Subject: Mobile robot for carrying parts between benches

Hello,

Our people spend hours a day carrying small machined parts from bench to bench in two halls. We want a small driverless vehicle with a seven-axis collaborative arm, a gripper and a tray. It drives to a bench, picks up a part, lays it in its own tray and delivers it. We expect to need 60 a year.

The arm carries 5 kg at its tool flange, gripper included. The flange must be ISO 9409-1-50-4-M6, like those on our other robots. Benches are 800 mm high, and parts lie up to 350 mm in from the edge. The vehicle stops 50 mm short of a bench and may come up to it any way round. Parts are 10 to 80 mm wide. The tray takes 20 kg.

Aisles are 1.5 m wide and it has to turn round in them. Doorways pass 800 mm. The lift between the halls allows 180 kg for the empty vehicle. Floors have dips of up to 10 mm. It should travel at 1 m/s and work for 5 hours on a charge.

People use the same aisles, so it must notice a leg on any side, and the arm must not drop when the power fails. If it stands dead in an aisle, one person must be able to push it clear. On our last robots the cables along the arm were torn off by fixtures, so we want none exposed there.

We can pay about 60,000 euros each. A small special-machinery workshop will build them. It can spend no more than 5,000 euros on any single tool, and it has two fitters for assembly.

Please let us have a proposal.

Regards,
Production Logistics

## Design

**1. Load cases**

The arm holds 5 kg, with its centre taken 100 mm beyond the flange, at full stretch. The base must not tip under that moment. Loaded, the robot weighs about 175 kg.

**2. The arm stands at the rear, so that it reaches the bench**

Upper arm and forearm are 400 mm each, and the flange lies 175 mm past the wrist. With the gripper pointing straight down on an 800 mm bench and J6 at its 110° limit, the wrist centre is 627 mm from J1.

- Arm in the middle: over the side, 627 − 360 − 50 = 217 mm into the bench. That misses 350 mm.
- Arm 400 mm behind the middle: the rear end is 170 mm away, so 627 − 170 − 50 = 407 mm.

The robot therefore backs up to a bench, and the deck ahead of the arm is free for the tray.

**3. Two driven wheels amidships, so that it turns in the aisle**

A steered nose wheel with a fixed axle near the rear castors would swing the nose on a radius of about 1,000 mm, a 2 m circle. Two driven wheels in the middle turn it on the spot. The rear corners, 556 mm back and 354 mm out, then sweep 1.32 m.

Four castors carry the rest. The rear pair swivels at x = 445 mm with 38 mm trail, so it always touches the floor behind J1 at 400 mm.

**4. Wheels that follow the floor, then stand rigid**

Each wheel carrier slides ±15 mm on two 16 mm guides. Two springs of 205 N plus about 70 N of its own weight load the wheel with 480 N. At a friction of 0.6 it passes 0.6 × 480 × 0.075 = 21.6 N m; the gear motor is rated at 24. Accelerating 175 kg at 1 m/s² takes 6.6 N m a wheel.

Springs would let the base rock under the arm. A normally shut hydraulic cylinder locks each carrier while the arm works. I estimate that the base then bears 400 N m; J2's brake holds 300.

**5. Joint torques**

| Joint | Held at full stretch (mass × lever × 9.81 m/s²) | Rated |
|---|---|---|
| J2 | 5 kg × 1.075 m + 21 kg × 0.5 m = 156 N m | 178 |
| J4 | 5 kg × 0.675 m + 9.4 kg × 0.35 m = 65 N m | 87 |
| J3, forearm level and sideways | 65 N m | 67 |
| J5, J6 | 5 kg × 0.275 m + 3.2 kg × 0.1 m = 17 N m | 24 |

Link masses are estimates. J1 and J7 see mainly acceleration.

Each joint has a frameless motor and a 100:1 strain wave gear. At J2, 2.4 N m × 100 at 75 % gives 180 N m. The brakes hold 300, 120 and 40 N m at the output, so no joint drops without power. J1's crossed roller bearing takes J2's moment as a tilt, on a pitch of 84 mm: 2 × 156 / 0.084 = 3.7 kN, against a rating of 27.7 kN.

**6. Three drive sizes for seven joints**

J1 and J2 share one size, J3 and J4 the next, J5 to J7 the smallest. Seven tailored drives would be lighter, but would multiply set-ups and spares at 60 robots a year; the price decides for three.

The two smaller reducers are bought in housings. I find no housed unit of the largest size that fits under the 138 mm shoulder, so the workshop builds it from a gear set, a crossed roller bearing and two seals. The gear housing and bearing cap are 7075; hub and cup flange are C45.

**7. Hollow cast links**

Foot and six links make 420 bodies a year. Milling them from solid wastes most of the metal, and a die-casting tool breaks the 5,000 euro limit. Sand-cast A356 needs only patterns and core boxes. The links' walls are 4.5 mm, with draft from a parting at mid-width. J1's 330 N m peak bends the upper arm's neck sideways, so its wall grows to 7 mm. Machining is limited to the faces and holes where other parts fit.

At J1, twelve M5 pull the faces together with 60 kN on a 148 mm circle: 0.15 × 60,000 × 0.074 = 666 N m by friction. J3 and J5 have no room for such a circle. Two clamp halves under the rubber ring wedge the lips of flange and link together.

**8. Cables inside the joints**

A tube through each drive keeps the harness off the spinning shaft. Three lines run from drive board to drive board: 48 V, 0 V and a signal cable. Each board sits on its drive, so no motor cable crosses a joint. The tube turns with the output and carries the ring that gives the absolute angle.

**9. A gripper that keeps its hold**

A 900 N actuator with a self-locking screw pulls a yoke, which swings both fingers on parallel links. The opening is 2 × 48 × sin 70° = 90 mm. Force is lowest when nearly shut, about 109 N a finger. At a friction of 0.5 that holds 109 N, or 2.2 times the weight of 5 kg. The actuator sinks 25 mm into the tool flange, which shortens the hand.

**10. Frame, tray and shells**

- A 10 mm steel chassis plate, box tubes and a 14 mm arm plate are welded. The arm's seat is machined afterwards, because welding distorts it.
- Six aluminium pillars carry the top plate. Three posts carry the tray, so it cannot rock.
- Shells, skirts and tray are vacuum-formed ABS on one-sided tools, which should stay within the tool limit.

**11. Battery and people**

A 48 V, 50 Ah battery holds 2,400 Wh. At an estimated mean of 400 W that is 6 hours. Twice the battery adds 25 kg and reaches the lift's 180 kg. It lies forward, against the arm's weight.

Scanners at nose and rear see ahead and behind. Two more, in the deck under the tray's rim, watch the flanks. With only one there, each rear tray post would cast a narrow shadow, and a leg in it could be run into. The second stands 516 mm across from the first and looks behind the posts. The rays that bound the two shadows move outward by 0.252 and 1.807 mm per mm of length, so the shadows overlap only as far as 258 + 0.252 × 516 / (1.807 − 0.252) = 342 mm from the middle, inside the body's 354 mm. The front post lies on the blind side of both, in the nose scanner's field.

The deck scanners' beams run about 470 mm up. The aerial is only 20 mm high, so that it stays under them. The two scanners must be set to different scan times, so that neither takes the other's light for its own.

Two pull knobs free the wheel brakes without power.

**Making**

- Sand-cast, then milled: foot and links.
- Turned, then drilled: gear housings, hubs, caps, motor cases, flanges, tray posts, palm.
- Laser-cut, some bent: plates, brackets, housing, finger links.
- Vacuum-formed: shells, skirts, tray, pedestal cover.
- Printed in nylon: seven arm covers, which need no tool.
- Compression-moulded: joint rings, which close the seams.
- Bought: gears, bearings, motors, brakes, encoders, gear motors, castors, locks, battery, controllers, scanners, camera.

**Assembly and service**

1. Weld, machine and coat the frame.
2. Fit castors, wheel drives, guides, springs and locks.
3. Fit battery, electrics and rear housing.
4. Build and run in seven drives on the bench.
5. Build the arm from the foot outward, plugging in the drives of J3 and J5 before they enter their links.
6. Bolt the arm on as a unit; close the pedestal cover round it.
7. Fit pillars, shells, skirts, top plate, deck and tray, then the gripper.

Three set screws release the tray with its posts. The deck cover comes off next, and the battery lifts through a hatch.

**Check**

- 5 kg at the flange: to be tested. J3 has almost no reserve with the forearm out sideways. The links must be weighed before release; past 67 N m, J3's limit must be raised toward its drive's 87, and its clamp worked out again.
- Reach into the bench: met over the rear, 407 mm. Over a side it is only 217 mm, and the nose lies over 900 mm from J1: both miss the 350 mm. The brief lets the robot come up to a bench any way round, so it must always back up.
- Parts 10 to 80 mm: met, 2 to 90 mm.
- Tray, 20 kg: to be tested. About the rear third of it can only be reached with the tool tilted.
- ISO flange: met, four M6 on 50 mm, pilot 31.5 mm, pin 6 mm.
- Turning in 1.5 m: met, 1.32 m. Width: met, 720 mm.
- Mass: 155 kg estimated; to be weighed.
- Dips of 10 mm: met in driving, 15 mm of travel. With a castor over a dip, the base may rock as the arm works; the moment it then bears is to be worked out, then tested.
- Speed: met, 150 rpm gives 1.18 m/s.
- Five hours: to be tested.
- Seeing legs all round: to be tested before I release the robot for building. By the sum above, the shadows that both deck scanners share behind a post end at 342 mm, inside the body.
- No drop without power: met, brakes of 300, 120 and 40 N m against 156, 65 and 17.
- Pushing by hand: about 80 N estimated; to be tested.
- No exposed cables: met along the arm. Short leads to camera and gripper show beyond the last joint, where a fixture could catch them; they need a guard, which isn't in the model yet.
- Price: not costed. Cast links, shared drives and formed shells serve it; the fourth scanner raises it.
- Tools up to 5,000 euros: not shown; patterns, core boxes and moulds must be quoted.
- Two fitters: assembly hours not worked out; each robot may take a thirtieth of a fitter's year.
- Arm beside people: contact forces not shown; to be worked out and measured before release.

Two limits remain. J2's drive could give 430 N m, more than the 400 that the base bears, so the controller caps it at 360; the 400 must be confirmed from weighed masses. The guide bridges would yield under the locks' full 3 kN; with the robot's whole weight on one wheel, springs and carrier account for 480 N, and the lock takes the other 175 × 9.81 − 480 = 1,237 N. The bridge's weakest section, 333 mm³, then sees 1,237 × 210 / 4 / 333 = 195 N/mm², under the 235 of S235; shocks are still to be worked out.

design.py (build123d, millimetres) builds the pieces and their assembly, and ends with product, the parts list, where each made piece names the folder of its shop programs. Part 1 of 4:

FILE: design.py
"""Mobile manipulator: a two-wheel base with a tray, and a seven-axis collaborative arm of 5 kg payload."""
from bisect import bisect
from functools import cache
from itertools import accumulate
from math import atan2, copysign, cos, degrees, dist, hypot, radians, sin, tan
from types import SimpleNamespace as Sizes

from build123d import *


def polar(pcd, count, start=0):
    return [(pcd / 2 * cos(radians(start + 360 * k / count)), pcd / 2 * sin(radians(start + 360 * k / count))) for k in range(count)]


def corners(dx, dy, x=0, y=0):
    return [(x + i * dx / 2, y + j * dy / 2) for i in (-1, 1) for j in (-1, 1)]


def both_sides(points):
    return [(x, side * y) for x, y in points for side in ((1, -1) if y else (1,))]


# ---- Arm. The nose of the base points to -x.
ARM_X, SHOULDER_Z = 400, 668
FOOT_TO_SHOULDER, UPPER_ARM, FOREARM, WRIST_TO_FLANGE = 320, 400, 400, 175
POSE = (3, 34, 0, 77, 8, 39, 20)
LIMIT = (180, 105, 180, 115, 180, 110, 180)
LINK_WALL, DRAFT = 4.5, 0.025  # cast wall, and its lean from the parting at x = 0
NECK_Z, NECK_REACH, NECK_SWELL = 75, 65, 2.5  # the upper arm's neck, which J1's torque bends sideways

# A link has z along its roll axis and y along its pitch axis. Its skin runs from one joint ring to the next through
# oval sections: (y, z of the inner edge, y, z of the outer edge, half width, fullness; 2 is an ellipse).
SHOULDER_ROWS = ((45, -69, 45, 69, 69, 2), (31, -71, 31, 71, 71, 2), (12, -81, 12, 74, 74, 2), (-10, -116, -10, 78, 78, 2.2),
                 (-36, -133, -36, 80, 80, 2.5), (-64, -133, -64, 79, 80, 2.6), (-88, -126, -88, 76, 77, 2.6), (-100, -110, -100, 72, 72, 2.6))
SHOULDER_DISC = ((84, -139), (84, -128), (80, -114), (68, -103), (45, -97), (0, -95))  # (r, z)
SHOULDER_BLEND, SHOULDER_EDGE_R = 12, 5
UPPER_ARM_ROWS = ((64, 69, 64, -69, 69, 2), (65, 71, 86, -60, 69, 2), (65, 74, 103, -26, 68, 2.15), (63, 78, 106, 30, 64, 2.3),
                  (52, 84, 103, 87, 62, 2.3), (10, 89, 99, 115, 65, 2.1), (-42, 106, 94, 142, 70, 2), (-70, 150, 87, 170, 73, 2),
                  (-73, 200, 77, 204, 72, 2), (-62, 235, 62, 235, 62, 2))
ELBOW_ROWS = ((62, -154, -62, -154, 62, 2), (48, -128, -73, -118, 62, 2), (24, -104, -88, -72, 64, 2), (11, -85, -97, -15, 67, 2.1),
              (11, -73, -86, 42, 68, 2.2), (18, -66, -46, 68, 67, 2.1), (30, -63, 4, 64, 63, 2), (46, -62, 46, 62, 62, 2))
FOREARM_ROWS = ((55, 62, 55, -62, 62, 2), (56, 64, 76, -54, 62, 2), (56, 66, 93, -24, 62, 2.2), (55, 69, 96, 28, 60, 2.4),
                (46, 78, 93, 82, 57, 2.3), (6, 96, 89, 116, 60, 2.1), (-40, 118, 85, 146, 67, 2), (-67, 158, 80, 174, 73, 2),
                (-72, 202, 74, 205, 72, 2), (-62, 235, 62, 235, 62, 2))
WRIST_ROWS = ((62, -154, -62, -154, 62, 2), (59, -126, -76, -132, 64, 2), (42, -102, -91, -108, 63, 2), (0, -85, -106, -84, 61, 2), (-40, -69, -127, -53, 58, 2.2),
              (-54, -62, -141, -6, 56, 2.4), (-58, -57, -131, 36, 55, 2.4), (-58, -54, -94, 52, 54, 2.1), (-56, -52, -56, 52, 52, 2))
HAND_ROWS = ((-47, 52, -47, -52, 52, 2), (-45, 54, -6, -57, 58, 2.2), (-44, 57, 38, -48, 59, 2.5), (-44, 62, 52, -2, 57, 2.4),
             (-44, 72, 51, 48, 53, 2.1), (-45, 90, 48, 84, 47, 2), (-45, 109, 45, 109, 45, 2))

# ---- Body. Ribs stand round half the deck's edge: (x, y, heading from the nose, (stand-out, z) from the deck down).
DECK_Z, SKIRT_Z, SHELL_WALL, SEAM, NOSE_SEAM_X, CHIN_Z = 455, 40, 4, 1, -300, 104
RIBS = ((-409, 0, 0, ((0, 465), (5, 415), (20, 360), (42, 322), (100, 270), (162, 228), (162, 175), (125, 100), (105, 70), (90, 30))),
        (-409, 30, 0, ((0, 465), (3, 415), (12, 360), (26, 322), (70, 270), (122, 226), (126, 175), (105, 100), (90, 70), (75, 30))),
        (-407, 68, 2, ((0, 465), (2, 415), (8, 360), (24, 325), (54, 275), (74, 224), (70, 172), (52, 100), (45, 70), (40, 30))),
        (-404, 108, 8, ((0, 465), (3, 415), (8, 362), (32, 334), (68, 285), (78, 228), (56, 165), (22, 100), (14, 70), (4, 30))),
        (-387, 167, 22, ((0, 465), (3, 415), (7, 364), (46, 344), (96, 297), (108, 232), (80, 165), (30, 100), (14, 70), (-2, 30))),
        (-345, 230, 38, ((0, 465), (3, 415), (6, 364), (52, 350), (102, 302), (112, 236), (84, 168), (34, 100), (14, 70), (-6, 30))),
        (-280, 282, 55, ((0, 465), (2, 416), (3, 364), (36, 352), (66, 308), (72, 242), (58, 174), (30, 106), (8, 72), (-14, 30))),
        (-190, 322, 75, ((0, 465), (2, 420), (3, 374), (22, 364), (36, 324), (38, 255), (32, 190), (16, 125), (0, 78), (-16, 30))),
        (-70, 337, 87, ((-1, 465), (3, 430), (5, 396), (17, 386), (23, 348), (23, 270), (22, 200), (14, 135), (4, 82), (-8, 30))),
        (70, 338, 90, ((-2, 465), (5, 440), (9, 418), (19, 408), (22, 372), (22, 285), (22, 208), (19, 140), (13, 85), (6, 30))),
        (210, 338, 90, ((-2, 465), (7, 449), (14, 437), (22, 426), (22, 392), (22, 295), (22, 212), (22, 140), (22, 85), (18, 30))),
        (350, 338, 90, ((-2, 465), (8, 451), (15, 440), (22, 429), (22, 397), (22, 300), (22, 214), (22, 140), (22, 85), (22, 30))))
SNOUT_RIBS = 3  # the skirts pass under these as under the next one
WAISTLINE = ((-300, 104), (-220, 122), (-120, 149), (50, 184), (224, 207))  # (x, z) where white meets blue
SIDE_END = ((330, 417), (240, DECK_Z))
SKIRT_END = ((339, 74), (342, SKIRT_Z))
SKIRT_GAP, SKIRT_PULL = 30, 60  # half the gap behind the scanner; heading along which a skirt is formed
LENS = ((0, 296), (33, 222), (23, 186), (0, 170))  # (y, z) of half the kite

TRAY_Z, TRAY_DEPTH, TRAY_LIP, TRAY_WALL = 539, 50, 10, 4
TRAY_EDGE = ((-406, 0), (-395, 115), (-363, 200), (-296, 266), (-184, 320), (0, 344), (226, 350))
TRAY_BOWL = ((-348, 0), (-315, 145), (-235, 230), (-100, 268), (60, 268), (158, 215), (182, 0))
POST_D = 40
PEG_D, PEG_L, PEG_SCREW_Z = 10, 24, 12
POSTS = ((-378, 0), (194, -311), (194, 311))
DECK_END, DECK_T = 217, 4
RIB_T, RIB_FOOT, RIB_SPAN, BOND = 12, 36, 50, 0.15  # a skirt rib's foot is so deep, and its two screws so far apart
SHELL_RIBS = {"Nose rib": (-335, 178, 32), "Front side rib": (-150, 290, 82), "Rear side rib": (150, 305, 90)}  # screw x, y, heading
SKIRT_RIBS = {"Front skirt rib": (-382, 74, 4), "Middle skirt rib": (-128, 294, 84), "Rear skirt rib": (128, 306, 86)}

REAR_T, REAR_R, REAR_SLOPE = 2, 4, 6
REAR_HALF, REAR_TOP_HALF, REAR_CHAMFER = 354, 330, 30
REAR_SIDE = ((312, 402), (205, 205), (320, 65), (425, 65), (556, 266))  # (x, z) round the side, from under the white shell
REAR_LEAN = 18
REAR_TOP = Pos(DECK_END + SEAM, 0, DECK_Z) * Rot(0, REAR_SLOPE, 0)
FOOT_PLAY, FOOT_HOLE_X = 3, 183  # on the sloping top
PEDESTAL, PEDESTAL_R, PEDESTAL_Z, PEDESTAL_DRAFT, PEDESTAL_WALL = (192, 210), 26, 515, (15, 6), 3
PEDESTAL_BRIM, PEDESTAL_SCREWS = (238, 292, 12, 167), corners(190, 274, 167)
STOP_AT, KEY_AT, AERIAL_AT, PANEL_HOLE, PANEL_DEPTH = (203, -290), (232, -232), (157, -235), 22.3, 45
GUARD_D, GUARD_H, GUARD_T = 60, 12, 2  # the stop button stands well proud of this collar, also when it is pressed

# ---- Joint drives. z = 0 is the seat of the reducer's flange, and the output looks up
RATIO, FIT, BOARD_T, RING_T, STOCK = 100, 0.04, 1.6, 2.5, 2.5
PRESSED, SLIPPED, SLOT = -0.02, 0.03, 1  # a dowel's two holes, over its size; beside a pilot or another dowel, the second is a slot so much longer
PILOT_EASE = 0.07  # a spigot that the maker turns is so much under its size; the clamped faces beside it bear the load
POLE_PAIRS, ENCODER_T, ENCODER_HUB, ENCODER_GAP = 32, 3, 5, 1.4  # each ring stops on a shoulder, 0.5 off its chip
LIP, SNAP_T, STEADY_T, TUBE_PLAY, TUBE_FLAT = 1, 1.2, 4, 0.02, 0.35
HOOD, HOOD_DROP, SIGNAL_D, LEAD_NOTCH = 3, 2.5, 2.4, 16  # an angled plug's outlet; four cores of 0.25 mm2; way of the motor's plug
# The back of a drive comes in two sizes. An encoder ring has 32 pole pairs on its master track, and its nonius track 3.6 further in.
# Plugs are (radial, across, height as mated).
WIDE_BACK = dict(kind="Large", bearing="6805", journal=25, race=37, race_t=7, groove=24.2, bore=20, flats=23.5, brake=56,
                 steady="6703", tube=17, way=14, steady_d=23, passage=24, encoder=35, pole=1.5, board=82, board_pcd=64, board_m=3,
                 plug_r=30, line_plug=(6, 20, 12), terminal=(10, 20, 6), line_amps=40, core=3.3,  # 4 mm2
                 lead_r=32, motor_plug=(5.2, 12, 17), motor_pitch=3.5, motor_amps=30, lead=2.2)  # 1.5 mm2
SLIM_BACK = dict(kind="Small", bearing="6802", journal=15, race=24, race_t=5, groove=14.4, bore=12, flats=14, brake=39,
                 steady="6700", tube=10, way=8.2, steady_d=15, passage=19, encoder=30, pole=1.28, board=58, board_pcd=46, board_m=2.5,
                 plug_r=20.5, line_plug=(5, 15, 8.5), terminal=(5, 15, 6), line_amps=15, core=1.8,  # 0.75 mm2
                 lead_r=22.5, motor_plug=(4.4, 10, 15), motor_pitch=3, motor_amps=10, lead=1.4)  # 0.5 mm2
# The two smaller reducers are stock cup gear sets and crossed roller bearings, which their supplier puts in slim housings
LARGE = Sizes(name="Large", size=32, torque=178, flange=132, flange_t=9.5, pcd=124, count=16, m=4, screw=20, thread=13.5, body=115, neck=115, depth=56,
              out=24, out_d=85, out_pcd=70, out_m=6, web=8, out_screw=16, nose=5, in_pcd=38, in_m=4, in_screw=35,
              stator=85, stack=23, winding=5.5, air=63, rotor=51, motor="2.4 N m", case=90, case_rim=110, case_t=4, case_pcd=100, case_count=12, case_m=5, case_screw=35,
              brake_t=21, holds=3, grams=(445, 178, 330, 464, 191, 260), **WIDE_BACK)
MEDIUM = Sizes(name="Medium", size=25, torque=87, flange=115, flange_t=8.5, pcd=102, count=12, m=4, screw=16, thread=9.5, body=90, neck=90, depth=27,
               out=21, out_d=76, out_pcd=57, out_m=5, web=7, out_screw=16, nose=5, in_pcd=33.6, in_m=3, in_screw=30,
               stator=70, stack=18, winding=5, air=51, rotor=40, motor="1.25 N m", case=75, case_rim=89.6, case_t=3, case_pcd=82, case_count=4, case_m=3, case_screw=8,
               brake_t=14, holds=1.2, grams=(1428, 420, 200, 273, 112, 190), **WIDE_BACK)
SMALL = Sizes(name="Small", size=17, torque=24, flange=84, flange_t=6, pcd=74, count=8, m=3, screw=12, thread=7.5, body=64, neck=64, depth=18,
              out=16, out_d=54, out_pcd=40, out_m=3, web=5, out_screw=10, nose=3, in_pcd=21.5, in_m=2, in_screw=25,
              stator=50, stack=14, winding=4, air=35, rotor=26, motor="0.42 N m", case=53.5, case_rim=63.6, case_t=3, case_pcd=58.6, case_count=4, case_m=2.5, case_screw=8,
              brake_t=11, holds=0.4, grams=(450, 150, 70, 113, 49, 80), **SLIM_BACK)
# The large reducer is built up from a stock size 32 cup gear set, a crossed roller bearing and two lip seals
SPLINE_D, SPLINE_T, SPLINE_Z, CENTRED = 110, 14, -35, 0.02  # the circular spline, its seat, and the play of the fits that centre the set
CUP_Z, CUP_BOSS, CUP_BOSS_T, CUP_BORE, CUP_SCREWS = SPLINE_Z + 23.8, 52, 6.8, 26, polar(40, 8)
ROLLER_BORE, ROLLER_D, ROLLER_T, ROLLER_PITCH, ROLLER_Z = 70, 100, 13, 84.2, -7.5
INNER_SHOULDER, OUTER_SHOULDER, INNER_SPLIT, OUTER_SPLIT = 79, 89, -4.5, 4  # two pieces clamp each ring: their shoulders' diameter, and z where they meet
RING_NIP = 0.04  # cap and cup flange are finished to the measured bearing, within 0.01, and nip its rings by so much when the faces meet
OUTPUT_SEAL, OUTPUT_SEAL_Z, INPUT_SEAL, CAP_SCREWS = (LARGE.out_d, ROLLER_D, 9), 11.5, (LARGE.rotor + 4, 63, 5), polar(LARGE.pcd, 4, 45)
OUT_COUNT, DOWEL_L = 12, 10
for g in (LARGE, MEDIUM, SMALL):
    g.flexspline = round(2.54 * g.size, 1)
    g.screws, g.dowel = polar(g.pcd, g.count, 180 / g.count), polar(g.pcd, 1, 90)
    g.out_screws, g.out_dowel = polar(g.out_pcd, OUT_COUNT), polar(g.out_pcd, 1, 180 + 180 / OUT_COUNT)
    g.case_screws = polar(g.case_pcd, g.case_count, 180 / g.case_count)
    g.rotor_z = -g.depth - g.nose
    g.stack_z = g.rotor_z - 2 - g.stack
    g.floor_z = g.stack_z - g.winding - 1.5
    g.back_z = g.floor_z - LIP - g.race_t
    g.flats_z = g.back_z - g.brake_t + 8.5
    g.standoff = g.brake_t + 4
    g.board_z = g.back_z - 2 - g.standoff
    g.steady_z = g.board_z + ENCODER_GAP + LIP
    g.tail_z = g.steady_z + STEADY_T
    g.end_z = g.board_z - BOARD_T - ENCODER_GAP - ENCODER_HUB
    g.rim_z = g.flange_t + g.m + 1
DRIVES = (LARGE, LARGE, MEDIUM, MEDIUM, SMALL, SMALL, SMALL)
# The controller holds J1 to J3 under the torque that their drives could give; J2 so stays under what the base bears.
RATED, PEAK, SPEED = (137, 178, 67, 87, 24, 24, 24), (330, 360, 157, 200, 54, 54, 54), (90, 90, 120, 120, 150, 150, 150)


def along_y(y, way=1):
    return Plane((0, y, 0), (0, 0, 1), (0, way, 0))


def along_z(z):
    return Plane((0, 0, z), (0, -1, 0), (0, 0, 1))


# A roll joint's flange centres the collar of the next link on a spigot, and a dowel clocks it. At J1 twelve screws from below pull the two faces
# together with 60 kN. At J3 and J5 two clamp halves under the rubber ring wedge their lips together with 23 kN
COLLAR_LIP, COLLAR_NECK, COLLAR_LIP_T, COLLAR_GROOVE, FLANGE_LIP_T, FLANK = 102, 95, 3, 2.5, 2, 20
HOOP_D, HOOP_H, HOOP_LOW, HOOP_GAP, HOOP_SCREW_X, HOOP_NOTCH, HOOP_HEAD_Y = 121, 10, -4.8, 1.5, 56, 8, 6.5
HOOP_SCREW_Z = HOOP_LOW + HOOP_H / 2
FLANGE_WEB, FLANGE_SCREW, COLLAR_PCD, COLLAR_HEAD = 8, 16, 148, 5.5
COLLAR_SCREWS = polar(COLLAR_PCD, 12, 15)
CLAMPED = dict(d=124, pilot=72, spigot=3, reach=COLLAR_LIP_T + COLLAR_GROOVE, deep=11, band=10.5, pin=4, dowel=polar(84, 1, 90))
COLLARS = {1: Sizes(drive=LARGE, top=SHOULDER_DISC[0][1], d=168, pilot=134, spigot=5.5, reach=0, deep=16, band=12, pin=5, dowel=polar(COLLAR_PCD, 1, 90)),
           3: Sizes(drive=MEDIUM, top=ELBOW_ROWS[0][1], **CLAMPED), 5: Sizes(drive=SMALL, top=WRIST_ROWS[0][1], **CLAMPED)}
for c in COLLARS.values():
    c.face, c.end = c.drive.out + FLANGE_WEB - c.spigot, c.top - c.reach  # z where the faces meet, in the drive and in the link
    c.seat = c.end - c.face

BANDS = {1: 9, 5: 8.5}  # these links run on so far under the rubber ring of their pitch joint
SEATS = (along_z(FOOT_TO_SHOULDER + COLLARS[1].seat), along_y(SHOULDER_ROWS[0][0] + BANDS[1]), along_z(UPPER_ARM + COLLARS[3].seat), along_y(ELBOW_ROWS[-1][0]),
         along_z(FOREARM + COLLARS[5].seat), along_y(WRIST_ROWS[-1][0] + BANDS[5]), Plane.XY.offset(HAND_ROWS[-1][1]))  # each on the link that houses the drive

# Covers lie flush in pockets: the pocket's floor, its outline and window (length, width, shift along the link), and the screws.
COVERS = {"Shoulder": Sizes(rows=None, land=along_y(-97, -1), pocket=(134, 134, 0), window=(106, 106, 0), screws=polar(121, 4, 45)),
          "Upper arm": Sizes(rows=UPPER_ARM_ROWS, land=SEATS[1].offset(LARGE.out + LARGE.web), pocket=(90, 90, 0), window=None, screws=polar(80, 4, 45)),
          "Elbow": Sizes(rows=ELBOW_ROWS, land=along_y(-70, -1), pocket=(104, 80, -12), window=(84, 56, -14), screws=corners(40, 66, -12)),
          "Forearm": Sizes(rows=FOREARM_ROWS, land=SEATS[3].offset(MEDIUM.out + MEDIUM.web), pocket=(78, 78, 0), window=None, screws=polar(68, 4, 45)),
          "Wrist": Sizes(rows=WRIST_ROWS, land=along_y(-106, -1), pocket=(96, 80, -8), window=(76, 60, -8), screws=corners(36, 66, -8)),
          "Hand": Sizes(rows=HAND_ROWS, land=along_y(36), pocket=(70, 62, 0), window=(48, 48, 0), screws=[(-29.5, 0), (29.5, 0)]),
          "Blue": Sizes(rows=HAND_ROWS, land=Plane((35, 2, 0), (0, 0, 1), (1, 0, 0)), pocket=(104, 60, 8), window=(56, 30, 10), screws=[(-27, 0), (49, 0)])}
COVER_WALL, COVER_PLAY, COVER_BOSS = 2.5, 0.3, 4
BEZEL_W, BEZEL_H = 4, 1  # raised border of the blue cover
CHANNEL = 26  # width of the cored way from the pocket over a hub into the closed neck of its link
KEY_D, KEY_H, KEY_Z = 46, 13, -49  # hand-guiding key on the end of link 6
FOOT_D, FOOT_FLATS, FOOT_T, FOOT_PCD, FOOT_BORE = 204, 184, 14, 182, 54  # the screws stand outside the J1 ring
FOOT_SCREWS, FOOT_DOWELS, FOOT_ACCESS = polar(FOOT_PCD, 8, 22.5), polar(160, 2), polar(COLLAR_PCD, 2, 90)

# ---- Tool end, in the frame of the J7 drive. The flange is ISO 9409-1-50-4-M6.
TOOL_FACE = WRIST_TO_FLANGE - HAND_ROWS[-1][1]
TOOL_D, TOOL_ROOM, TOOL_SPLIT, TOOL_SHOULDER, TOOL_RECESS = 82, 62, 40, 44, (52, 46)
ISO_RIM, ISO_PILOT, ISO_SCREWS, ISO_DOWEL = 63, 31.5, polar(50, 4, 45), [(25, 0)]
LID_SCREWS, LID_DOWEL = polar(73, 6), polar(73, 1, 90)
TOOL_FLOOR, TOOL_BOARD_D, TOOL_BOARD_SCREWS, TOOL_STANDOFF = SMALL.out + SMALL.web, 58, polar(50, 3, 105), 12
TOOL_PLUGS = {"line in": (-14, 10), "camera": (-8, -14), "gripper": (-4, 14)}  # each takes its lead from +x
CLAMP_X, CLAMP_RISE, CLAMP_SCREW, CLAMP_EYE, BOARD_NOTCH = 12.5, 5, -7.5, 6.4, (9, 6)
SOCKETS = ((TOOL_D / 2 - 1, 30), (ISO_RIM / 2 - 1, 53))  # (r, z); the second leaves the first 6 mm of the centring rim and pilot free
SOCKET_PITCH, SOCKET_FACE, ELBOW = 0.75, 15, 16  # M8 connectors, IEC 61076-2-104; an angled plug's outlet lies so far out and aside
SOCKET_THREAD, SOCKET_WALL, SOCKET_TAIL, SOCKET_POCKET = 10, 3, 10, (21, 7)  # each goes in from a pocket inside: its width, and depth past the axis
CAMERA_TURN, CAMERA_R, CAMERA_SIDE, CAMERA_SCREWS, BRACKET_T = 25, 62, 29, (19, 29), 4

# ---- Gripper, from the flange face. Pivots are (y, z); a finger swings from 0 (shut) to FINGER_OPEN.
CRANK_PIVOT, LINK_PIVOT, FINGER_LINK, CRANK_ARM = (21, 42), (7, 59), 48, 14
FINGER_OPEN, FINGER_SWING, FINGER_T, FINGER_REACH, PAD_T = 70, 26, 10, 34, 2
GRIPPER_TURN, PALM_T, CHEEK_X, PLATE_T, LINK_X, PIN = 90, 10, 8.5, 3, 5.2, 4
ACTUATOR_D, ACTUATOR_Z, NOSE_D, LEAD_SLOT = 28, (-25, 7, 27), 16, 4  # z of its tail, shoulder and nose
SPACER_Y, SPACER_W, SPACER_H, CHEEK_SCREWS = 20, 7, 23, (27,)

# ---- Frame and running gear
CHASSIS_Z, CHASSIS_T = 128, 10
FLOOR_Z = CHASSIS_Z + CHASSIS_T
CHASSIS_EDGE = ((-396, 110), (-325, 235), (-190, 300), (-85, 312), (-85, 199), (85, 199), (85, 320), (450, 330), (488, 306))
RAIL, RAIL_Y, RAIL_X = (30, 50, 2), 167, (-315, 450)
BEAM, BEAM_X, LEG, LEG_Y = (40, 50, 3), (320, 430), (40, 40, 3), 78
ARM_PLATE, ARM_PLATE_T, FOOT_Z = 204, 14, SHOULDER_Z - FOOT_TO_SHOULDER
FOOT_SEAT_D, FOOT_SEAT_DEPTH, ARM_PLATE_HOLES = 212, 1, corners(180, 180)  # the seat is faced, tapped and reamed after welding
TOP_T = 6
TOP_Z = DECK_Z - DECK_T - TOP_T
PILLAR_D, PILLARS = 25, both_sides(((-364, 102), (-205, 262), (190, 262)))
DECK_SCREWS = both_sides(((-280, 190), (-30, 270), (180, 150)))
REAR_LUGS, LUG_T = both_sides(((300, 315), (430, 315))), 6
# The rear castors touch the floor behind J1 however they trail. With the suspension locked, the base then bears 400 N m from J2,
# whose brake gives 300. It drives only with the arm over the tray.
CASTORS = both_sides(((-262, 140), (445, 256)))
CASTOR_HOLES, CASTOR_D, CASTOR_TRAIL, CASTOR_T, CASTOR_ROOM = (60, 80), 100, 38, 3, 90
WHEEL_D, WHEEL_W, TRACK, AXLE_D = 150, 40, 529, 20
CARRIER_Y, CARRIER_T, CARRIER_BEAM, GUIDE_X, GUIDE_D, BOUNCE, SPRING_L, SPRING_D = 223, 36, 35, 105, 16, 15, 80, 32
# Each ear of a carrier runs on two ball bushes 70 apart, which take the tyre's moment: about 550 N each at the rated torque.
BUSH_D, BUSH_L, EAR_H, EAR_W, EAR_LIP, SPACER_TUBE = 28, 37, 110, 36, 3, (27, 2)
SPRING_WIRE, SPRING_COILS, SPRING_FREE, SPRING_SEAT_T = 3.2, 12, 135, 3  # 205 N each, so that a wheel bears 480 N
EAR_Z = FLOOR_Z + BOUNCE
SPRING_Z = EAR_Z + EAR_H + SPRING_SEAT_T
BRIDGE_Z, BRIDGE_T = SPRING_Z + SPRING_L + SPRING_SEAT_T, 10
LOCK_D, LOCK_H, LOCK_T, LOCK_ROD, LOCK_SCREWS = 36, 100, 8, 12, polar(50, 2)
LOCK_Z = BRIDGE_Z - LOCK_T
GEAR_PILOT, GEAR_NOSE, GEAR_SCREWS = 50, 25, polar(70, 4, 45)
BRAKE_LEVER_Z, BRAKE_LEVER_R = -187, 32
BATTERY, BATTERY_X, STRAP_Y, STRAP_T, STRAP_FOOT = (330, 298, 220), -175, 40, 2, 28
HATCH = (BATTERY[0] + 64, BATTERY[1] + 12, 10, BATTERY_X + 26)  # in the top plate: straps and battery lift out through it
FOAM_T, FOAM_FITTED, STRAP_SPAN = 6, 4, BATTERY[0] + 2
SHELF, SHELF_X, SHELF_T, SHELF_RISE = (230, 356), 153, 5, 130
SHELF_Z = FLOOR_Z + RAIL[1] + SHELF_T
SHELF_POSTS = corners(214, 290, SHELF_X)
DIN_X, DIN_LENGTH = 100, 300  # EN 60715 rail, 35 x 7.5
DIN_SCREWS = both_sides([(DIN_X, 142)])
SWITCHGEAR = {"Precharge relay": (36, [-115]), "Contactor": (45, [-74, -28]), "Fuse block": (32, [11]), "Converter": (55, [55]), "Safety controller": (45, [106])}  # width, y
SWITCHGEAR_H = 70
BOXES = {"Wheel drive": ((75, 100, 35), 0, [(215, 85), (215, -85)]), "Inertial unit": ((40, 40, 20), 0, [(215, 0)]),
         "Arm controller": ((180, 126, 70), 1, [(160, -73)]), "Navigation computer": ((180, 120, 60), 1, [(160, 75)])}  # size, shelf, places
SCANNER_X, REAR_SCANNER_X, SCANNER_D, SCANNER_NECK, SCANNER_Z, SCANNER_LEAD = -474, 484, 100, 70, 68, 26
SCANNER_HOLES, NOSE_BRACKET_SCREWS = both_sides([(19, 18)]), both_sides([(-384, 15)])
SCANNER_SCREWS, REAR_SCANNER_SCREWS = ([(at + way * x, y) for x, y in SCANNER_HOLES] for at, way in ((SCANNER_X, 1), (REAR_SCANNER_X, -1)))
# Two more look out through the gap between deck and tray, and each sees behind the posts that block the other. Their blind sides lie in the front scanner's field
DECK_SCANNERS, DECK_SCANNER_TURN, CRADLE_DEPTH, CRADLE_SPAN, CRADLE_FOOT, CRADLE_T = both_sides([(-98, 258)]), 200, 27, 82, 22, 3
CRADLES = [Pos(x, y, TOP_Z) * Rot(0, 0, copysign(DECK_SCANNER_TURN, y)) * Rot(180, 0, 0) for x, y in DECK_SCANNERS]
CRADLE_SCREWS = corners(CRADLE_SPAN + CRADLE_FOOT + 6, 32)
LIGHT_X, LIGHT_Z, LIGHT_BOARD, LIGHT_SCREWS, LIGHT_STANDOFF = -478, 218, (64, 26), [(-27, 0), (27, 0)], 6
LIGHT_PLUG, LIGHT_LEAD = -18, 48
CLIP_EYE, CLIP_RISE = 8.5, 7  # a cable runs through a clip along its x
CLIPS = {"Frame rail-2": [Pos(x, RAIL_Y, FLOOR_Z + RAIL[1]) for x in (-60, -280)], "Lower shelf-1": [Pos(x, -RAIL_Y, SHELF_Z) for x in (245, 75)],
         "Upper shelf-1": [Pos(x, -RAIL_Y, SHELF_Z + SHELF_RISE + SHELF_T) for x in (245, 75)],
         "Pedestal leg-1": [Plane((BEAM_X[0] + LEG[0] / 2, -LEG_Y, 268), (0, -1, 0), (1, 0, 0)).location]}


# ---- Features that many pieces share
ADD, CUT, KEEP = Mode.ADD, Mode.SUBTRACT, Mode.INTERSECT
UP = (Align.CENTER, Align.CENTER, Align.MIN)


def outline(points, plane=Plane.XY):
    return plane * Face(Wire.make_polygon(points))


def disc(d, z0, z1, mode=ADD, at=((0, 0),), plane=Plane.XY):
    """Round bosses or holes from z0 to z1."""
    add([Solid.make_cylinder(d / 2, abs(z1 - z0), Plane(plane.location * Pos(x, y, min(z0, z1)))) for x, y in at], mode=mode)


def block(x0, x1, y0, y1, z0, z1, mode=ADD):
    add(Solid.make_box(abs(x1 - x0), abs(y1 - y0), abs(z1 - z0), Plane((min(x0, x1), min(y0, y1), min(z0, z1)))), mode=mode)


def prism(face, z0, z1, plane=Plane.XY):
    return Solid.extrude(plane.offset(z0) * face.face(), plane.z_dir * (z1 - z0))


def rounded(w, h, r, x=0, y=0):
    with BuildSketch(mode=Mode.PRIVATE) as sketch:
        with Locations((x, y)):
            RectangleRounded(w, h, r)
    return sketch.sketch.face()


def oval(w, h, x=0, y=0):
    """A circle, or a slot with round ends."""
    with BuildSketch(mode=Mode.PRIVATE) as sketch:
        with Locations((x, y)):
            Circle(w / 2) if w == h else SlotOverall(max(w, h), min(w, h), rotation=90 * (h > w))
    return sketch.sketch.face()


def chamfered(profile):
    """A turned section: (diameter, z) or (diameter, z, chamfer) at each corner; gives (r, z)."""
    points, out = [Vector(p[0] / 2, p[1]) for p in profile], []
    for k, (p, corner) in enumerate(zip(points, profile)):
        out += [p + (points[(k + way) % len(points)] - p).normalized() * corner[2] for way in (-1, 1)] if len(corner) > 2 else [p]
    return [(p.X, p.Y) for p in out]


def turned(profile, plane=Plane.XY):
    return Solid.revolve(plane * outline(chamfered(profile), Plane.XZ), 360, Axis(plane.origin, plane.z_dir))


PITCH = {2: 0.4, 2.5: 0.45, 3: 0.5, 4: 0.7, 5: 0.8, 6: 1, 8: 1.25}
CLEAR = {2: 2.4, 2.5: 2.9, 3: 3.4, 4: 4.5, 5: 5.5, 6: 6.6, 8: 9}


def tapped(m, at, z, depth, plane=Plane.XY):
    """Blind threads that go down from z (up, if depth is negative), with the tap drill's run-out."""
    disc(m, z, z - depth, CUT, at, plane)
    disc(round((m - PITCH[m]) * 20) / 20, z, z - depth - copysign(3 * PITCH[m], depth), CUT, at, plane)


def sunk(m, places, depth):
    """Holes for ISO 10642 screws whose heads lie at these places."""
    cone = [(0, 1), (2.24 * m, 1), (2.24 * m, 0), (CLEAR[m], CLEAR[m] / 2 - 1.12 * m), (CLEAR[m], -depth), (0, -depth)]
    add([place * turned(cone) for place in places], mode=CUT)


def dowel_slot(d, at, z0, z1, plane=Plane.XY):
    """It points at the plane's origin, so that its dowel only clocks the piece."""
    (x, y), = at
    add(prism(Pos(x, y) * Rot(0, 0, degrees(atan2(y, x))) * oval(d + SLIPPED + SLOT, d + SLIPPED), z0, z1, plane), mode=CUT)


def pierced(face, holes):
    """A flat outline less its round holes, {diameter: places}."""
    return face.cut(*[oval(d, d, *p) for d, places in holes.items() for p in places]).face()


def plate(face, t):
    with BuildPart() as flat:
        extrude(face, t, dir=(0, 0, 1))
    return flat.part


def eased(points, r):
    face = outline(points)
    return face.fillet_2d(r, face.vertices())


def mirrored(half):
    return [*half, *[(x, -y) for x, y in half[::-1] if y]]


def allowance(angle, r, t):
    return radians(abs(angle)) * (r + (0.38 if r <= t else 0.43) * t)


def folded(sheet):
    """The sheet's flat, bent along lines x = constant, (x, angle). What lies before the first bend stays on z = 0."""
    t, r, start, frame = sheet.t, sheet.r, -2000, sheet.place.location
    with BuildPart() as bent:
        for x, angle in (*sheet.bends, (2000, 0)):
            zone = allowance(angle, r, t)
            leg = sheet.flat & outline([(start, -2000), (x - zone / 2, -2000), (x - zone / 2, 2000), (start, 2000)])
            add(frame * prism(leg, 0, t))
            if angle:
                span = (sheet.flat & outline([(x - 0.01, -2000), (x + 0.01, -2000), (x + 0.01, 2000), (x - 0.01, 2000)])).bounding_box()
                centre = Vector(x - zone / 2, 0, t + r if angle > 0 else -r)
                edge = outline([(span.min.Y, 0), (span.max.Y, 0), (span.max.Y, t), (span.min.Y, t)], Plane.YZ.offset(centre.X))
                add(frame * Solid.revolve(edge, abs(angle), Axis(centre, (0, -angle, 0))))
                frame = frame * Pos(centre) * Rot(0, -angle, 0) * Pos(-centre) * Pos(-zone, 0, 0)
            start = x + zone / 2
    return bent.part


def link_frames():
    """Where links 1 to 7 lie: the origin is the shoulder, elbow, wrist or flange centre."""
    frames = [Pos(ARM_X, 0, SHOULDER_Z) * Rot(0, 0, POSE[0])]
    for k, length in enumerate((0, UPPER_ARM, 0, FOREARM, 0, WRIST_TO_FLANGE), 1):
        frames.append(frames[-1] * (Rot(0, -POSE[k], 0) if k % 2 else Pos(0, 0, length) * Rot(0, 0, POSE[k])))
    return frames


# ---- Skins of the links
def evenly(rows, count=28):
    """Rows at even steps, on smooth curves through the given ones."""
    steps = [(dist(a[:2], b[:2]) + dist(a[2:4], b[2:4])) / 2 for a, b in zip(rows, rows[1:])]
    rates = [[(v - u) / h for u, v in zip(a, b)] for a, b, h in zip(rows, rows[1:], steps)]
    slopes = [rates[0], *([(p + q) / 2 for p, q in zip(a, b)] for a, b in zip(rates, rates[1:])), rates[-1]]
    run, out = [0, *accumulate(steps)], []
    for i in range(count):
        s = run[-1] * i / (count - 1)
        k = min(bisect(run, s), len(steps)) - 1
        t, h = (s - run[k]) / steps[k], steps[k]
        out.append([(1 + 2 * t) * (1 - t) ** 2 * a + t * (1 - t) ** 2 * h * p + t * t * (3 - 2 * t) * b + t * t * (t - 1) * h * q
                    for a, b, p, q in zip(rows[k], rows[k + 1], slopes[k], slopes[k + 1])])
    return out


@cache
def skin(rows, wall=0, swell=0):
    """The solid through the rows, or with a wall the room inside it. The wall thickens by swell toward the neck."""
    rings, grid = [], []
    for row in evenly(rows):
        middle, deep = Vector(0, row[0] + row[2], row[1] + row[3]) / 2, Vector(0, row[2] - row[0], row[3] - row[1]) / 2
        rings.append([middle + (deep * u * (1 - DRAFT * abs(v) * (1 - abs(v))) + Vector(row[4] * v, 0, 0)) / (abs(u) ** row[5] + abs(v) ** row[5]) ** (1 / row[5])
                      for u, v in polar(2, 36)])
    for k, ring in enumerate(rings):
        if 0 < k < len(rings) - 1:
            normals = [(ring[i + 1] - ring[i - 1]).cross(rings[k + 1][i] - rings[k - 1][i]).normalized() for i in range(19)]
        else:
            normals = [(ring[i] - ring[i - 18]).normalized() for i in range(19)]
        walls = [wall + swell * max(0, 1 - ((p.Z - NECK_Z) / NECK_REACH) ** 2) ** 2 for p in ring]
        grid.append([p - normal * copysign(t, normals[9].X) for p, normal, t in zip(ring, normals, walls)])
    half = Face.make_surface_from_array_of_points(grid, 0.03, min_deg=3)
    halves = [half, half.mirror(Plane.YZ)]
    rims = [Face(Wire([edge, edge.mirror(Plane.YZ)])) for edge in half.edges() if (edge @ 0.5).X > 1]
    return Solid(Shell(halves + rims))


def shoulder_disc(wall=0):
    low = SHOULDER_DISC[0][1]
    squeeze = (1 - wall / SHOULDER_DISC[0][0], 1 - wall / (SHOULDER_DISC[-1][1] - low))
    points = [(r * squeeze[0], low + (z - low) * squeeze[1]) for r, z in SHOULDER_DISC]
    with BuildPart() as dome:
        with BuildSketch(Plane.YZ):
            with BuildLine():
                Spline(points, tangents=((0, 1), (-1, 0)))
                Polyline(points[-1], (0, low), points[0])
            make_face()
        revolve(axis=Axis.Z)
    return dome.part


def shoulder_body(wall=0):
    """The barrel blends into the disc, and the edge round its end is rounded. With a wall: the room inside."""
    half = (skin(SHOULDER_ROWS, wall) + shoulder_disc(wall)).solid().split(Plane.YZ)
    half = half.fillet(SHOULDER_BLEND + wall, half.edges().filter_by(lambda edge: (edge @ 0.5).X > 1).sort_by(Axis.Z)[1:2])
    if not wall:
        half = half.fillet(SHOULDER_EDGE_R, half.faces().sort_by(Axis.Y)[0].edges().sort_by(Axis.X)[-1:])
    faces = half.faces().filter_by(lambda face: face.center().X > 1)
    return Solid(Shell([*faces, *(face.mirror(Plane.YZ) for face in faces)])).clean()


# ---- Skin of the body
def fair(points, t):
    """The point at t (0 to 1) on a curve that is drawn toward the points and ends on the first and last."""
    p = [points[0] * 2 - points[1], *points, points[-1] * 2 - points[-2]]
    k = min(int(t * (len(points) - 1)), len(points) - 2)
    t = t * (len(points) - 1) - k
    return (p[k] * (1 - t) ** 3 + p[k + 1] * (3 * t ** 3 - 6 * t * t + 4) + p[k + 2] * (1 + 3 * t * (1 + t - t * t)) + p[k + 3] * t ** 3) / 6


@cache
def hull(first, last, inset, snout=True, top=0):
    """The body's surface between two ribs (negative ones lie on the near side), moved in by inset; top: where it starts, 0 to 1."""
    half = [[Vector(x - out * cos(radians(heading)), y + out * sin(radians(heading)), z) for out, z in RIBS[k if snout else max(k, SNOUT_RIBS)][3]]
            for k, (x, y, heading, _) in enumerate(RIBS)]
    ribs = [[Vector(p.X, -p.Y, p.Z) for p in rib] for rib in half[:0:-1]] + half
    count, grid = round(5 * (last - first)), []
    for j in range(37):
        v = top + (1 - top) * j / 36
        line, lower = ([fair(rib, t) for rib in ribs] for t in (v, v + 1e-4))
        grid.append([])
        for i in range(count + 1):
            u = (len(half) - 1 + first + (last - first) * i / count) / (len(ribs) - 1)
            p = fair(line, u)
            grid[-1].append(p - (fair(line, u + 1e-4) - p).cross(fair(lower, u) - p).normalized() * inset)
    return Face.make_surface_from_array_of_points(grid, 0.1)


def panel(plane, trim, *patch, outer=0, inner=SHELL_WALL, **how):
    """A formed sheet: the hull between two insets, trimmed square to the plane on which it is formed."""
    faces = [hull(*patch, inset, **how) for inset in (outer, inner)]
    with BuildPart() as sheet:
        add(Solid(Shell(faces + [Face.make_surface_from_curves(a, b) for a, b in zip(faces[0].edges(), faces[1].edges())])))
        add(prism(trim, 0, 700, plane), mode=KEEP)
    return sheet.part


NOSE_PLANE = Plane((NOSE_SEAM_X - SEAM, 0, 0), (0, -1, 0), (-1, 0, 0))
SIDE_PLANE = Plane((0, 0, 0), (-1, 0, 0), (0, 1, 0))
SKIRT_PLANE = Plane(Rot(0, 0, 90 - SKIRT_PULL) * SIDE_PLANE.location)
NOSE_PATCH, SIDE_PATCH, SKIRT_PATCH = (-7, 7), (5, 11), (0.2, 11)
SKIRT_HULL = dict(snout=False, top=0.55)


def on_hull(x, z, inset=0):
    return hull(*SIDE_PATCH, inset).find_intersection_points(Axis((x, 0, z), (0, 1, 0)))[0][0]


def trim_line(curve, straight):
    return Face(Wire([Edge.make_spline([Vector(p) for p in curve]), *Wire.make_polygon([curve[-1], *straight, curve[0]], close=False).edges()]))


def nose_trim():
    return outline([(-400, CHIN_Z), (400, CHIN_Z), (400, DECK_Z), (-400, DECK_Z)])


def side_trim():
    return trim_line([(-x, z) for x, z in WAISTLINE], [(-x, z) for x, z in (*SIDE_END, (NOSE_SEAM_X, DECK_Z))])


def skirt_trim():
    def seen(p, drop=0):
        return SKIRT_PLANE.to_local_coords(p).X, p.Z - drop
    front = Vector(RIBS[1][0] - RIBS[SNOUT_RIBS][3][-2][0], SKIRT_GAP, CHIN_Z)
    return trim_line([seen(on_hull(*p, SHELL_WALL / 2), 2 * SEAM) for p in WAISTLINE],
                     [*(seen(on_hull(*p)) for p in SKIRT_END), seen(front, CHIN_Z - SKIRT_Z), seen(front, 2 * SEAM)])


def kite(grow=0):
    with BuildSketch(mode=Mode.PRIVATE) as sketch:
        Polygon(*[(-y, z) for y, z in LENS], *LENS[-2:0:-1], align=None)
        fillet(sketch.vertices(), 7)
        if grow:
            offset(amount=grow)
    return sketch.sketch.face()


def tray_edge(inset):
    line = Edge.make_spline([Vector(p) for p in mirrored(TRAY_EDGE[::-1])])
    points = [line @ (k / 24) + Vector(0, 0, inset).cross(line % (k / 24)) - Vector(inset * (k in (0, 24)), 0) for k in range(25)]
    with BuildSketch(mode=Mode.PRIVATE) as sketch:
        with BuildLine():
            edge = Spline(points)
            Line(edge @ 1, edge @ 0)
        make_face()
        fillet(sketch.vertices(), 18 - inset)
    return sketch.sketch.face()


def tray_bowl(wall):
    """The dish: a slope from the rim that runs out into a flat floor. With a wall: its underside."""
    rim = Edge.make_spline([Vector(p) for p in (*TRAY_BOWL, *[(x, -y) for x, y in TRAY_BOWL[-2:0:-1]])], periodic=True)
    slope, wires = 60, []
    radius = TRAY_DEPTH / (1 - cos(radians(slope)))
    for angle in (slope + 4, 48, 32, 16, 0):
        inset = radius * sin(radians(slope)) - (radius + wall) * sin(radians(angle))
        z = TRAY_Z - TRAY_DEPTH + radius - (radius + wall) * cos(radians(angle))
        points = [rim @ (k / 48) + (rim % (k / 48)).cross(Vector(0, 0, 1)) * inset + Vector(0, 0, z) for k in range(48)]
        wires.append(Wire([Edge.make_spline(points, periodic=True, parameters=list(range(49)))]))
    return Solid.make_loft(wires)


def tray_body(wall, past=0):
    """All that lies under the rim and inside the lip."""
    body = Solid.make_loft([Pos(0, 0, TRAY_Z - drop) * tray_edge(wall + (TRAY_LIP - drop) * 0.2).outer_wire() for drop in (wall, TRAY_LIP + past)], ruled=True)
    return body.fillet(TRAY_WALL + 2 - wall, body.faces().sort_by(Axis.Z)[-1].edges())


# ---- Links: sand castings, machined at the joints and under the covers
LINKS = {1: ("Shoulder", SHOULDER_ROWS), 2: ("Upper arm", UPPER_ARM_ROWS), 3: ("Elbow", ELBOW_ROWS), 4: ("Forearm", FOREARM_ROWS),
         5: ("Wrist", WRIST_ROWS), 6: ("Hand", HAND_ROWS)}
SEAT_WALL, SEAT_RECESS, LAND_WALL, HUB_RIM = 13, MEDIUM.flange + 1.5, 7, {2: 11, 4: 5}


def covers_of(n):
    return [COVERS[name] for name in (LINKS[n][0], *["Blue"] * (n == 6))]


def sunk_by(n):
    """How far below the link's end its drive is seated."""
    return LINKS[n][1][-1][1] - SEATS[n].origin.Z if n in (2, 4) else 0


def link_outside(n):
    with BuildPart() as outside:
        add(shoulder_body() if n == 1 else skin(LINKS[n][1]))
    return outside.part


def link_room(n):
    """What the core leaves hollow: the inside, less the bosses behind seats, hubs and covers."""
    seat, g, hub = SEATS[n], DRIVES[n], DRIVES[n - 1]
    with BuildPart() as room:
        add(shoulder_body(LINK_WALL) if n == 1 else skin(LINKS[n][1], LINK_WALL, NECK_SWELL * (n == 2)))
        disc(2 * LINKS[n][1][-1][4] + 24 if n < 5 else g.flange + 18, -SEAT_WALL, max(20, sunk_by(n) + 1), CUT, plane=seat)
        if n in COLLARS:
            c = COLLARS[n]
            disc(c.d, c.top - 1, c.end + c.deep, CUT)
        elif n < 6:
            channel = prism(rounded(100, CHANNEL, 1, 50), STOCK, 40, covers_of(n)[0].land)
            add(prism(oval(*[hub.flange + 2 * HUB_RIM[n]] * 2), -2, 60, SEATS[n - 1]) - channel, mode=CUT)
        else:
            for d, z in (hub.flange + 18, hub.rim_z + LINK_WALL), (hub.body + 10, hub.out + hub.web + STOCK):
                disc(d, -2, z, CUT, plane=SEATS[n - 1])
        for cover in covers_of(n):
            if cover.window:
                length, width, shift = cover.pocket
                add(prism(oval(length + 8, width + 8, shift), -LAND_WALL + 2 * (n == 6), 40, cover.land), mode=CUT)
        if n == 1:
            block(-90, 90, SHOULDER_ROWS[-1][0] - 1, SHOULDER_ROWS[-1][0] + LINK_WALL, -140, 90, CUT)
        if n == 6:
            disc(KEY_D + 8, KEY_Z - 10, KEY_Z + LINK_WALL, CUT)
    return room.solids().sort_by(SortBy.VOLUME)[-1]


def link_mouths(n, reach=1):
    """The cored openings, which run on by reach past the link."""
    seat, g = SEATS[n], DRIVES[n]
    mouths = [prism(oval(*[g.body - 2 * STOCK] * 2), -SEAT_WALL - 2, reach + sunk_by(n), seat)]
    if sunk_by(n):
        mouths[0] += prism(oval(*[SEAT_RECESS - 2 * STOCK] * 2), STOCK, reach + sunk_by(n), seat)
    if n in COLLARS:
        c = COLLARS[n]
        mouths.append(prism(oval(*[c.pilot - 2 * STOCK] * 2), c.end - reach, c.end + c.deep + 1))
    cover = covers_of(n)[0]
    length, width, shift = cover.pocket
    high = (cover.land.location.inverse() * skin(LINKS[n][1])).bounding_box().max.Z
    if n > 1:
        mouths.append(prism(oval(length - 2 * STOCK, width - 2 * STOCK, shift), STOCK, high + reach, cover.land))
    if cover.window:
        mouths.append(prism(oval(*cover.window), -LAND_WALL - 1, high + reach - 0.5, cover.land))
    return mouths


def hub_recess(g):
    """Steps (diameter, z) that take a reducer's screw heads, its body, and its output as a pilot."""
    return [(g.flange + 1.5 if g is SMALL else g.pcd + 2 * g.m + 1, g.rim_z), (g.neck + 2, g.out - 2), (g.out_d + FIT, g.out)]


def reducer_seat(g, seat, depth):
    add(turned([(0, 1), (g.body + 3, 1), (g.body + FIT, -0.5), (g.body + FIT, -depth), (0, -depth)], seat), mode=CUT)
    tapped(g.m, g.screws, 0, g.thread, seat)
    disc(g.m + PRESSED, 0, -DOWEL_L / 2 - 1.5, CUT, g.dowel, seat)


def hub_holes(g, plane=Plane.XY, past=0):
    """Through the web that is screwed and dowelled to a reducer's output."""
    disc(CLEAR[g.out_m], g.out, g.out + g.web + past, CUT, g.out_screws, plane)
    dowel_slot(g.out_m, g.out_dowel, g.out, g.out + g.web + past, plane)


def make_link(n):
    seat, g, c = SEATS[n], DRIVES[n], COLLARS.get(n)
    with BuildPart() as link:
        add(link_outside(n))
        if c and c.reach:
            disc(COLLAR_NECK, c.end, c.top)
            disc(COLLAR_LIP, c.end, c.end + COLLAR_LIP_T)
        if n in BANDS:
            disc(RINGS[f"{LINKS[n][0]} ring"][1], -BANDS[n], 0, plane=seat)
        add(link_room(n), mode=CUT)
        for mouth in link_mouths(n):
            add(mouth, mode=CUT)
        reducer_seat(g, seat, SEAT_WALL + 1)
        if n in (2, 4):
            disc(SEAT_RECESS, 0, sunk_by(n) + 1, CUT, plane=seat)
        if c:
            add(turned([(0, -1), (c.pilot + 3, -1), (c.pilot + FIT, 0.5), (c.pilot + FIT, c.deep + 1), (0, c.deep + 1)], along_z(c.end)), mode=CUT)
            dowel_slot(c.pin, c.dowel, 0, DOWEL_L / 2 + 1, along_z(c.end))
            if not c.reach:
                tapped(5, COLLAR_SCREWS, 0, -11, along_z(c.end))
        else:
            hub, plane = DRIVES[n - 1], SEATS[n - 1]
            for d, z in hub_recess(hub):
                disc(d, 0, z, CUT, plane=plane)
            add(turned([(0, z - 2.5), (d + 1.8, z - 2.5), (d, z - 1.6), (0, z - 1.6)], plane), mode=CUT)  # lead-in of the pilot
            disc(hub.passage, hub.out, hub.out + hub.web + 3, CUT, plane=plane)
            hub_holes(hub, plane, 3)
            if n == 6:
                disc(hub.out_pcd + 7, hub.out + hub.web, hub.out + hub.web + 3, CUT, plane=plane)
                disc(KEY_D + 0.4, KEY_Z - 10, KEY_Z, CUT)
                disc(6.5, KEY_Z, KEY_Z + LINK_WALL + 1, CUT)
                add(prism(oval(*COVERS["Blue"].window), -LAND_WALL, 1, COVERS["Blue"].land), mode=CUT)
        for cover in covers_of(n):
            add(prism(oval(*cover.pocket), 0, 40, cover.land), mode=CUT)
            disc(3, -LAND_WALL - 0.5 if cover.window else -hub.web, 0, CUT, cover.screws, cover.land)
    return link.part

def make_cover(name):
    cover = COVERS[name]
    length, width, shift = cover.pocket
    edge, inside = (oval(length - 2 * inset, width - 2 * inset, shift) for inset in (COVER_PLAY, COVER_PLAY + 2))
    with BuildPart() as cap:
        if cover.rows:
            add(skin(cover.rows, -BEZEL_H * (name == "Blue")) & prism(edge, 0, 40, cover.land))
            if name == "Blue":
                add(prism(oval(length - 2 * BEZEL_W, width - 2 * BEZEL_W, shift), -1, 40, cover.land) - skin(cover.rows), mode=CUT)
            bosses = [prism(oval(9, 9, *p), -2, 42, cover.land) for p in cover.screws]
            add(skin(cover.rows, COVER_WALL) & prism(inside, -1, 40, cover.land).cut(*bosses), mode=CUT)
        else:
            add(prism(edge, 0, 7.5, cover.land))
            fillet(cap.edges().sort_by(Axis.Y)[0], 3)
            add(prism(oval(*cover.window), 0, 7.5 - COVER_WALL, cover.land), mode=CUT)
        if not cover.window:
            add(prism(rounded(10, CHANNEL - 10, 1, length / 2), -1, 13, cover.land), mode=CUT)  # notch for the harness
        disc(CLEAR[3], -1, COVER_BOSS, CUT, cover.screws, cover.land)
        disc(6.2, COVER_BOSS, 40, CUT, cover.screws, cover.land)
    return cap.part


def foot_wall(stock=0):
    """Outside and inside of the arm's foot, (diameter, z) upward."""
    top = SEATS[0].origin.Z
    root, waist, head = LARGE.body + 18, LARGE.body + 11, LARGE.flange + 4
    return ([(FOOT_D + 2 * stock, -stock), (FOOT_D + 2 * stock, FOOT_T + stock), (root, FOOT_T + stock), (root, 24), (waist, 38), (waist, top - 34), (head, top - 18), (head, top + stock)],
            [(LARGE.body + 1, -stock), (LARGE.body + 1, top - FOOT_BORE), (LARGE.body - 2 * STOCK, top - FOOT_BORE + 10), (LARGE.body - 2 * STOCK, top + stock)])


def foot_outline(stock=0):
    return oval(FOOT_D + 2 * stock, FOOT_D + 2 * stock) & rounded(FOOT_FLATS + 2 * stock, 2 * FOOT_D, 1)


def make_arm_foot():
    outside, inside = foot_wall()
    with BuildPart() as foot:
        add(turned(outside + inside[::-1]))
        for side in (-1, 1):
            block(side * FOOT_FLATS / 2, side * FOOT_D, -FOOT_D, FOOT_D, 0, FOOT_T, CUT)
        reducer_seat(LARGE, SEATS[0], FOOT_BORE)
        disc(CLEAR[8], 0, FOOT_T, CUT, FOOT_SCREWS)
        disc(8 + SLIPPED, 0, FOOT_T, CUT, FOOT_DOWELS[:1])
        dowel_slot(8, FOOT_DOWELS[1:], 0, FOOT_T)
        disc(10, 0, FOOT_T, CUT, FOOT_ACCESS)  # for the driver; J1 is turned to bring each of the collar's screws over one
    return foot.part


def make_tube(d, bore, length):
    with BuildPart() as tube:
        disc(d, 0, length)
        disc(bore, 0, length, CUT)
    return tube.part


RINGS = {"Foot ring": (COLLARS[1].d, COLLARS[1].d - 2 * RING_T, COLLARS[1].band), "Shoulder ring": (2 * SHOULDER_ROWS[0][4], LARGE.flange, BANDS[1] + LARGE.flange_t),
         "Arm ring": (COLLARS[3].d, HOOP_D, COLLARS[3].band), "Elbow ring": (2 * ELBOW_ROWS[-1][4] - 1, MEDIUM.flange, MEDIUM.flange_t),
         "Wrist ring": (2 * WRIST_ROWS[-1][4], 2 * (WRIST_ROWS[-1][4] - RING_T), BANDS[5]), "Tool ring": (2 * HAND_ROWS[-1][4] - 1, SMALL.flange, SMALL.flange_t)}


def make_ring(name):
    d, seat, width = RINGS[name]
    return make_tube(d, seat - min(round(0.022 * seat, 1), 2.7), width)  # stretched by about 2 % on its seat


# ---- Joint drives
def make_reducer_housing(g):
    with BuildPart() as housing:
        pilot = [(g.stator - 3, -g.depth), (g.stator - 3, -g.depth - 2), (g.stator, -g.depth - 2, 0.3), (g.stator, -g.depth)]  # centres the motor case
        add(turned([(g.rotor + 2, -g.depth), *pilot, (g.body, -g.depth, 0.5), (g.body, 0), (g.flange, 0), (g.flange, g.flange_t), (g.neck, g.flange_t),
                    (g.neck, g.out - 3, 0.5), (g.out_d + 1, g.out - 3), (g.out_d + 1, 2), (g.flexspline + 0.2, 2), (g.flexspline + 0.2, 2 - g.depth), (g.rotor + 2, 2 - g.depth)]))
        disc(CLEAR[g.m], 0, g.flange_t, CUT, g.screws)
        disc(g.m + SLIPPED, 0, g.flange_t, CUT, g.dowel)
        disc(g.case_m, -g.depth, 7 - g.depth, CUT, g.case_screws)
    return housing.part


def make_reducer_output(g):
    """The output ring, with the cup of the flexspline round the wave generator."""
    with BuildPart() as output:
        add(turned([(g.tube, 2.4, 0.3), (g.flexspline - 1.6, 2.4), (g.flexspline - 1.6, 3 - g.depth), (g.flexspline, 3 - g.depth), (g.flexspline, 2.4), (g.out_d, 2.4),
                    (g.out_d, g.out, 0.5), (g.way, g.out, 1), (g.way, g.out - 3), (g.tube, g.out - 3)]))
        disc(g.out_m, g.out - 10, g.out, CUT, g.out_screws)
        disc(g.out_m + PRESSED, g.out - DOWEL_L / 2, g.out, CUT, g.out_dowel)
    return output.part


def gear_housing_section():
    g, low, pilot = LARGE, SPLINE_Z - SPLINE_T - 3, LARGE.body - PILOT_EASE
    return [(OUTER_SHOULDER, SPLINE_Z), (SPLINE_D + CENTRED, SPLINE_Z), (SPLINE_D + CENTRED, low, 0.5), (pilot, low, 0.5), (pilot, 0), (g.flange, 0),
            (g.flange, OUTER_SPLIT), (ROLLER_D, OUTER_SPLIT, 0.5), (ROLLER_D, ROLLER_Z), (OUTER_SHOULDER, ROLLER_Z)]


def make_gear_housing():
    g = LARGE
    with BuildPart() as housing:
        add(turned(gear_housing_section()))
        disc(CLEAR[g.m], 0, OUTER_SPLIT, CUT, g.screws)
        dowel_slot(g.m, g.dowel, 0, OUTER_SPLIT)
        sunk(3, [Pos(x, y) * Rot(180, 0, 0) for x, y in CAP_SCREWS], OUTER_SPLIT)
        tapped(g.case_m, g.case_screws, SPLINE_Z, -12)
    return housing.part


def bearing_cap_section():
    g, top = LARGE, ROLLER_Z + ROLLER_T - RING_NIP
    return [(ROLLER_D, OUTER_SPLIT, 0.3), (g.flange, OUTER_SPLIT), (g.flange, g.flange_t, 0.3), (g.neck, g.flange_t), (g.neck, g.out - 3, 0.5), (OUTPUT_SEAL[1], g.out - 3, 0.5),
            (OUTPUT_SEAL[1], OUTPUT_SEAL_Z), (OUTER_SHOULDER, OUTPUT_SEAL_Z), (OUTER_SHOULDER, top), (ROLLER_D, top)]


def make_bearing_cap():
    """Four screws hold it on the bench; in the link, the drive's sixteen clamp it."""
    g = LARGE
    with BuildPart() as cap:
        add(turned(bearing_cap_section()))
        disc(CLEAR[g.m], OUTER_SPLIT, g.flange_t, CUT, g.screws + g.dowel)
        disc(3, OUTER_SPLIT, g.flange_t, CUT, CAP_SCREWS)
    return cap.part


def output_hub_section():
    g, top, pilot = LARGE, ROLLER_Z + ROLLER_T, LARGE.out_d - PILOT_EASE
    return [(g.tube, INNER_SPLIT, 0.3), (ROLLER_BORE, INNER_SPLIT, 0.5), (ROLLER_BORE, top), (INNER_SHOULDER, top), (INNER_SHOULDER, top + 1), (pilot, top + 1, 0.3),
            (pilot, g.out, 0.5), (g.way, g.out, 1), (g.way, g.out - 3), (g.tube, g.out - 3)]


def make_output_hub():
    g = LARGE
    with BuildPart() as hub:
        add(turned(output_hub_section()))
        tapped(g.out_m, g.out_screws, g.out, 10)
        disc(g.out_m + PRESSED, g.out - DOWEL_L / 2 - 1.5, g.out, CUT, g.out_dowel)
        tapped(8, CUP_SCREWS, INNER_SPLIT, -14)
    return hub.part


def cup_flange_section():
    g, low, spigot, journal = LARGE, CUP_Z - CUP_BOSS_T + 1, CUP_BORE - CENTRED, ROLLER_BORE - CENTRED
    return [(g.bore, low, 0.3), (spigot, low, 0.5), (spigot, CUP_Z), (CUP_BOSS, CUP_Z), (CUP_BOSS, CUP_Z + 0.5), (INNER_SHOULDER, CUP_Z + 0.5, 0.3),
            (INNER_SHOULDER, ROLLER_Z + RING_NIP), (journal, ROLLER_Z + RING_NIP), (journal, INNER_SPLIT, 0.3), (g.bore, INNER_SPLIT, 0.3)]


def make_cup_flange():
    with BuildPart() as flange:
        add(turned(cup_flange_section()))
        disc(CLEAR[8], CUP_Z, INNER_SPLIT, CUT, CUP_SCREWS)
    return flange.part


def gear_cover_section():
    """It keeps the grease from the motor, and centres the motor case."""
    g, top, back = LARGE, SPLINE_Z - SPLINE_T, -LARGE.depth
    (shaft, seat, _), spigot, rim = INPUT_SEAL, g.stator - FIT, SPLINE_D - PILOT_EASE
    return [(shaft + 3, back), (g.stator - 3, back), (g.stator - 3, back - 2), (spigot, back - 2, 0.3), (spigot, back), (rim, back), (rim, top, 0.5),
            (g.flexspline + 3, top), (g.flexspline + 3, top - 1), (seat, top - 1, 0.4), (seat, back + LIP), (shaft + 3, back + LIP)]


def make_gear_cover():
    with BuildPart() as cover:
        add(turned(gear_cover_section()))
        disc(CLEAR[LARGE.case_m], -LARGE.depth, SPLINE_Z, CUT, LARGE.case_screws)
    return cover.part


def make_circular_spline():
    g, low = LARGE, SPLINE_Z - SPLINE_T
    with BuildPart() as ring:
        add(turned([(g.flexspline + 0.2, low), (SPLINE_D, low, 1), (SPLINE_D, SPLINE_Z, 1), (g.flexspline + 0.2, SPLINE_Z)]))
        disc(CLEAR[g.case_m], low, SPLINE_Z, CUT, g.case_screws)
    return ring.part


def make_flexspline():
    d, rim, boss = LARGE.flexspline, SPLINE_Z - SPLINE_T, CUP_Z - CUP_BOSS_T
    with BuildPart() as cup:
        add(turned([(CUP_BORE, boss), (CUP_BOSS, boss), (CUP_BOSS, CUP_Z - 1.3), (d - 1.6, CUP_Z - 1.3, 2.5), (d - 1.6, rim), (d, rim), (d, CUP_Z - 0.5, 3),
                    (CUP_BOSS, CUP_Z - 0.5), (CUP_BOSS, CUP_Z), (CUP_BORE, CUP_Z)]))
        disc(CLEAR[8], boss, CUP_Z, CUT, CUP_SCREWS)
    return cup.part
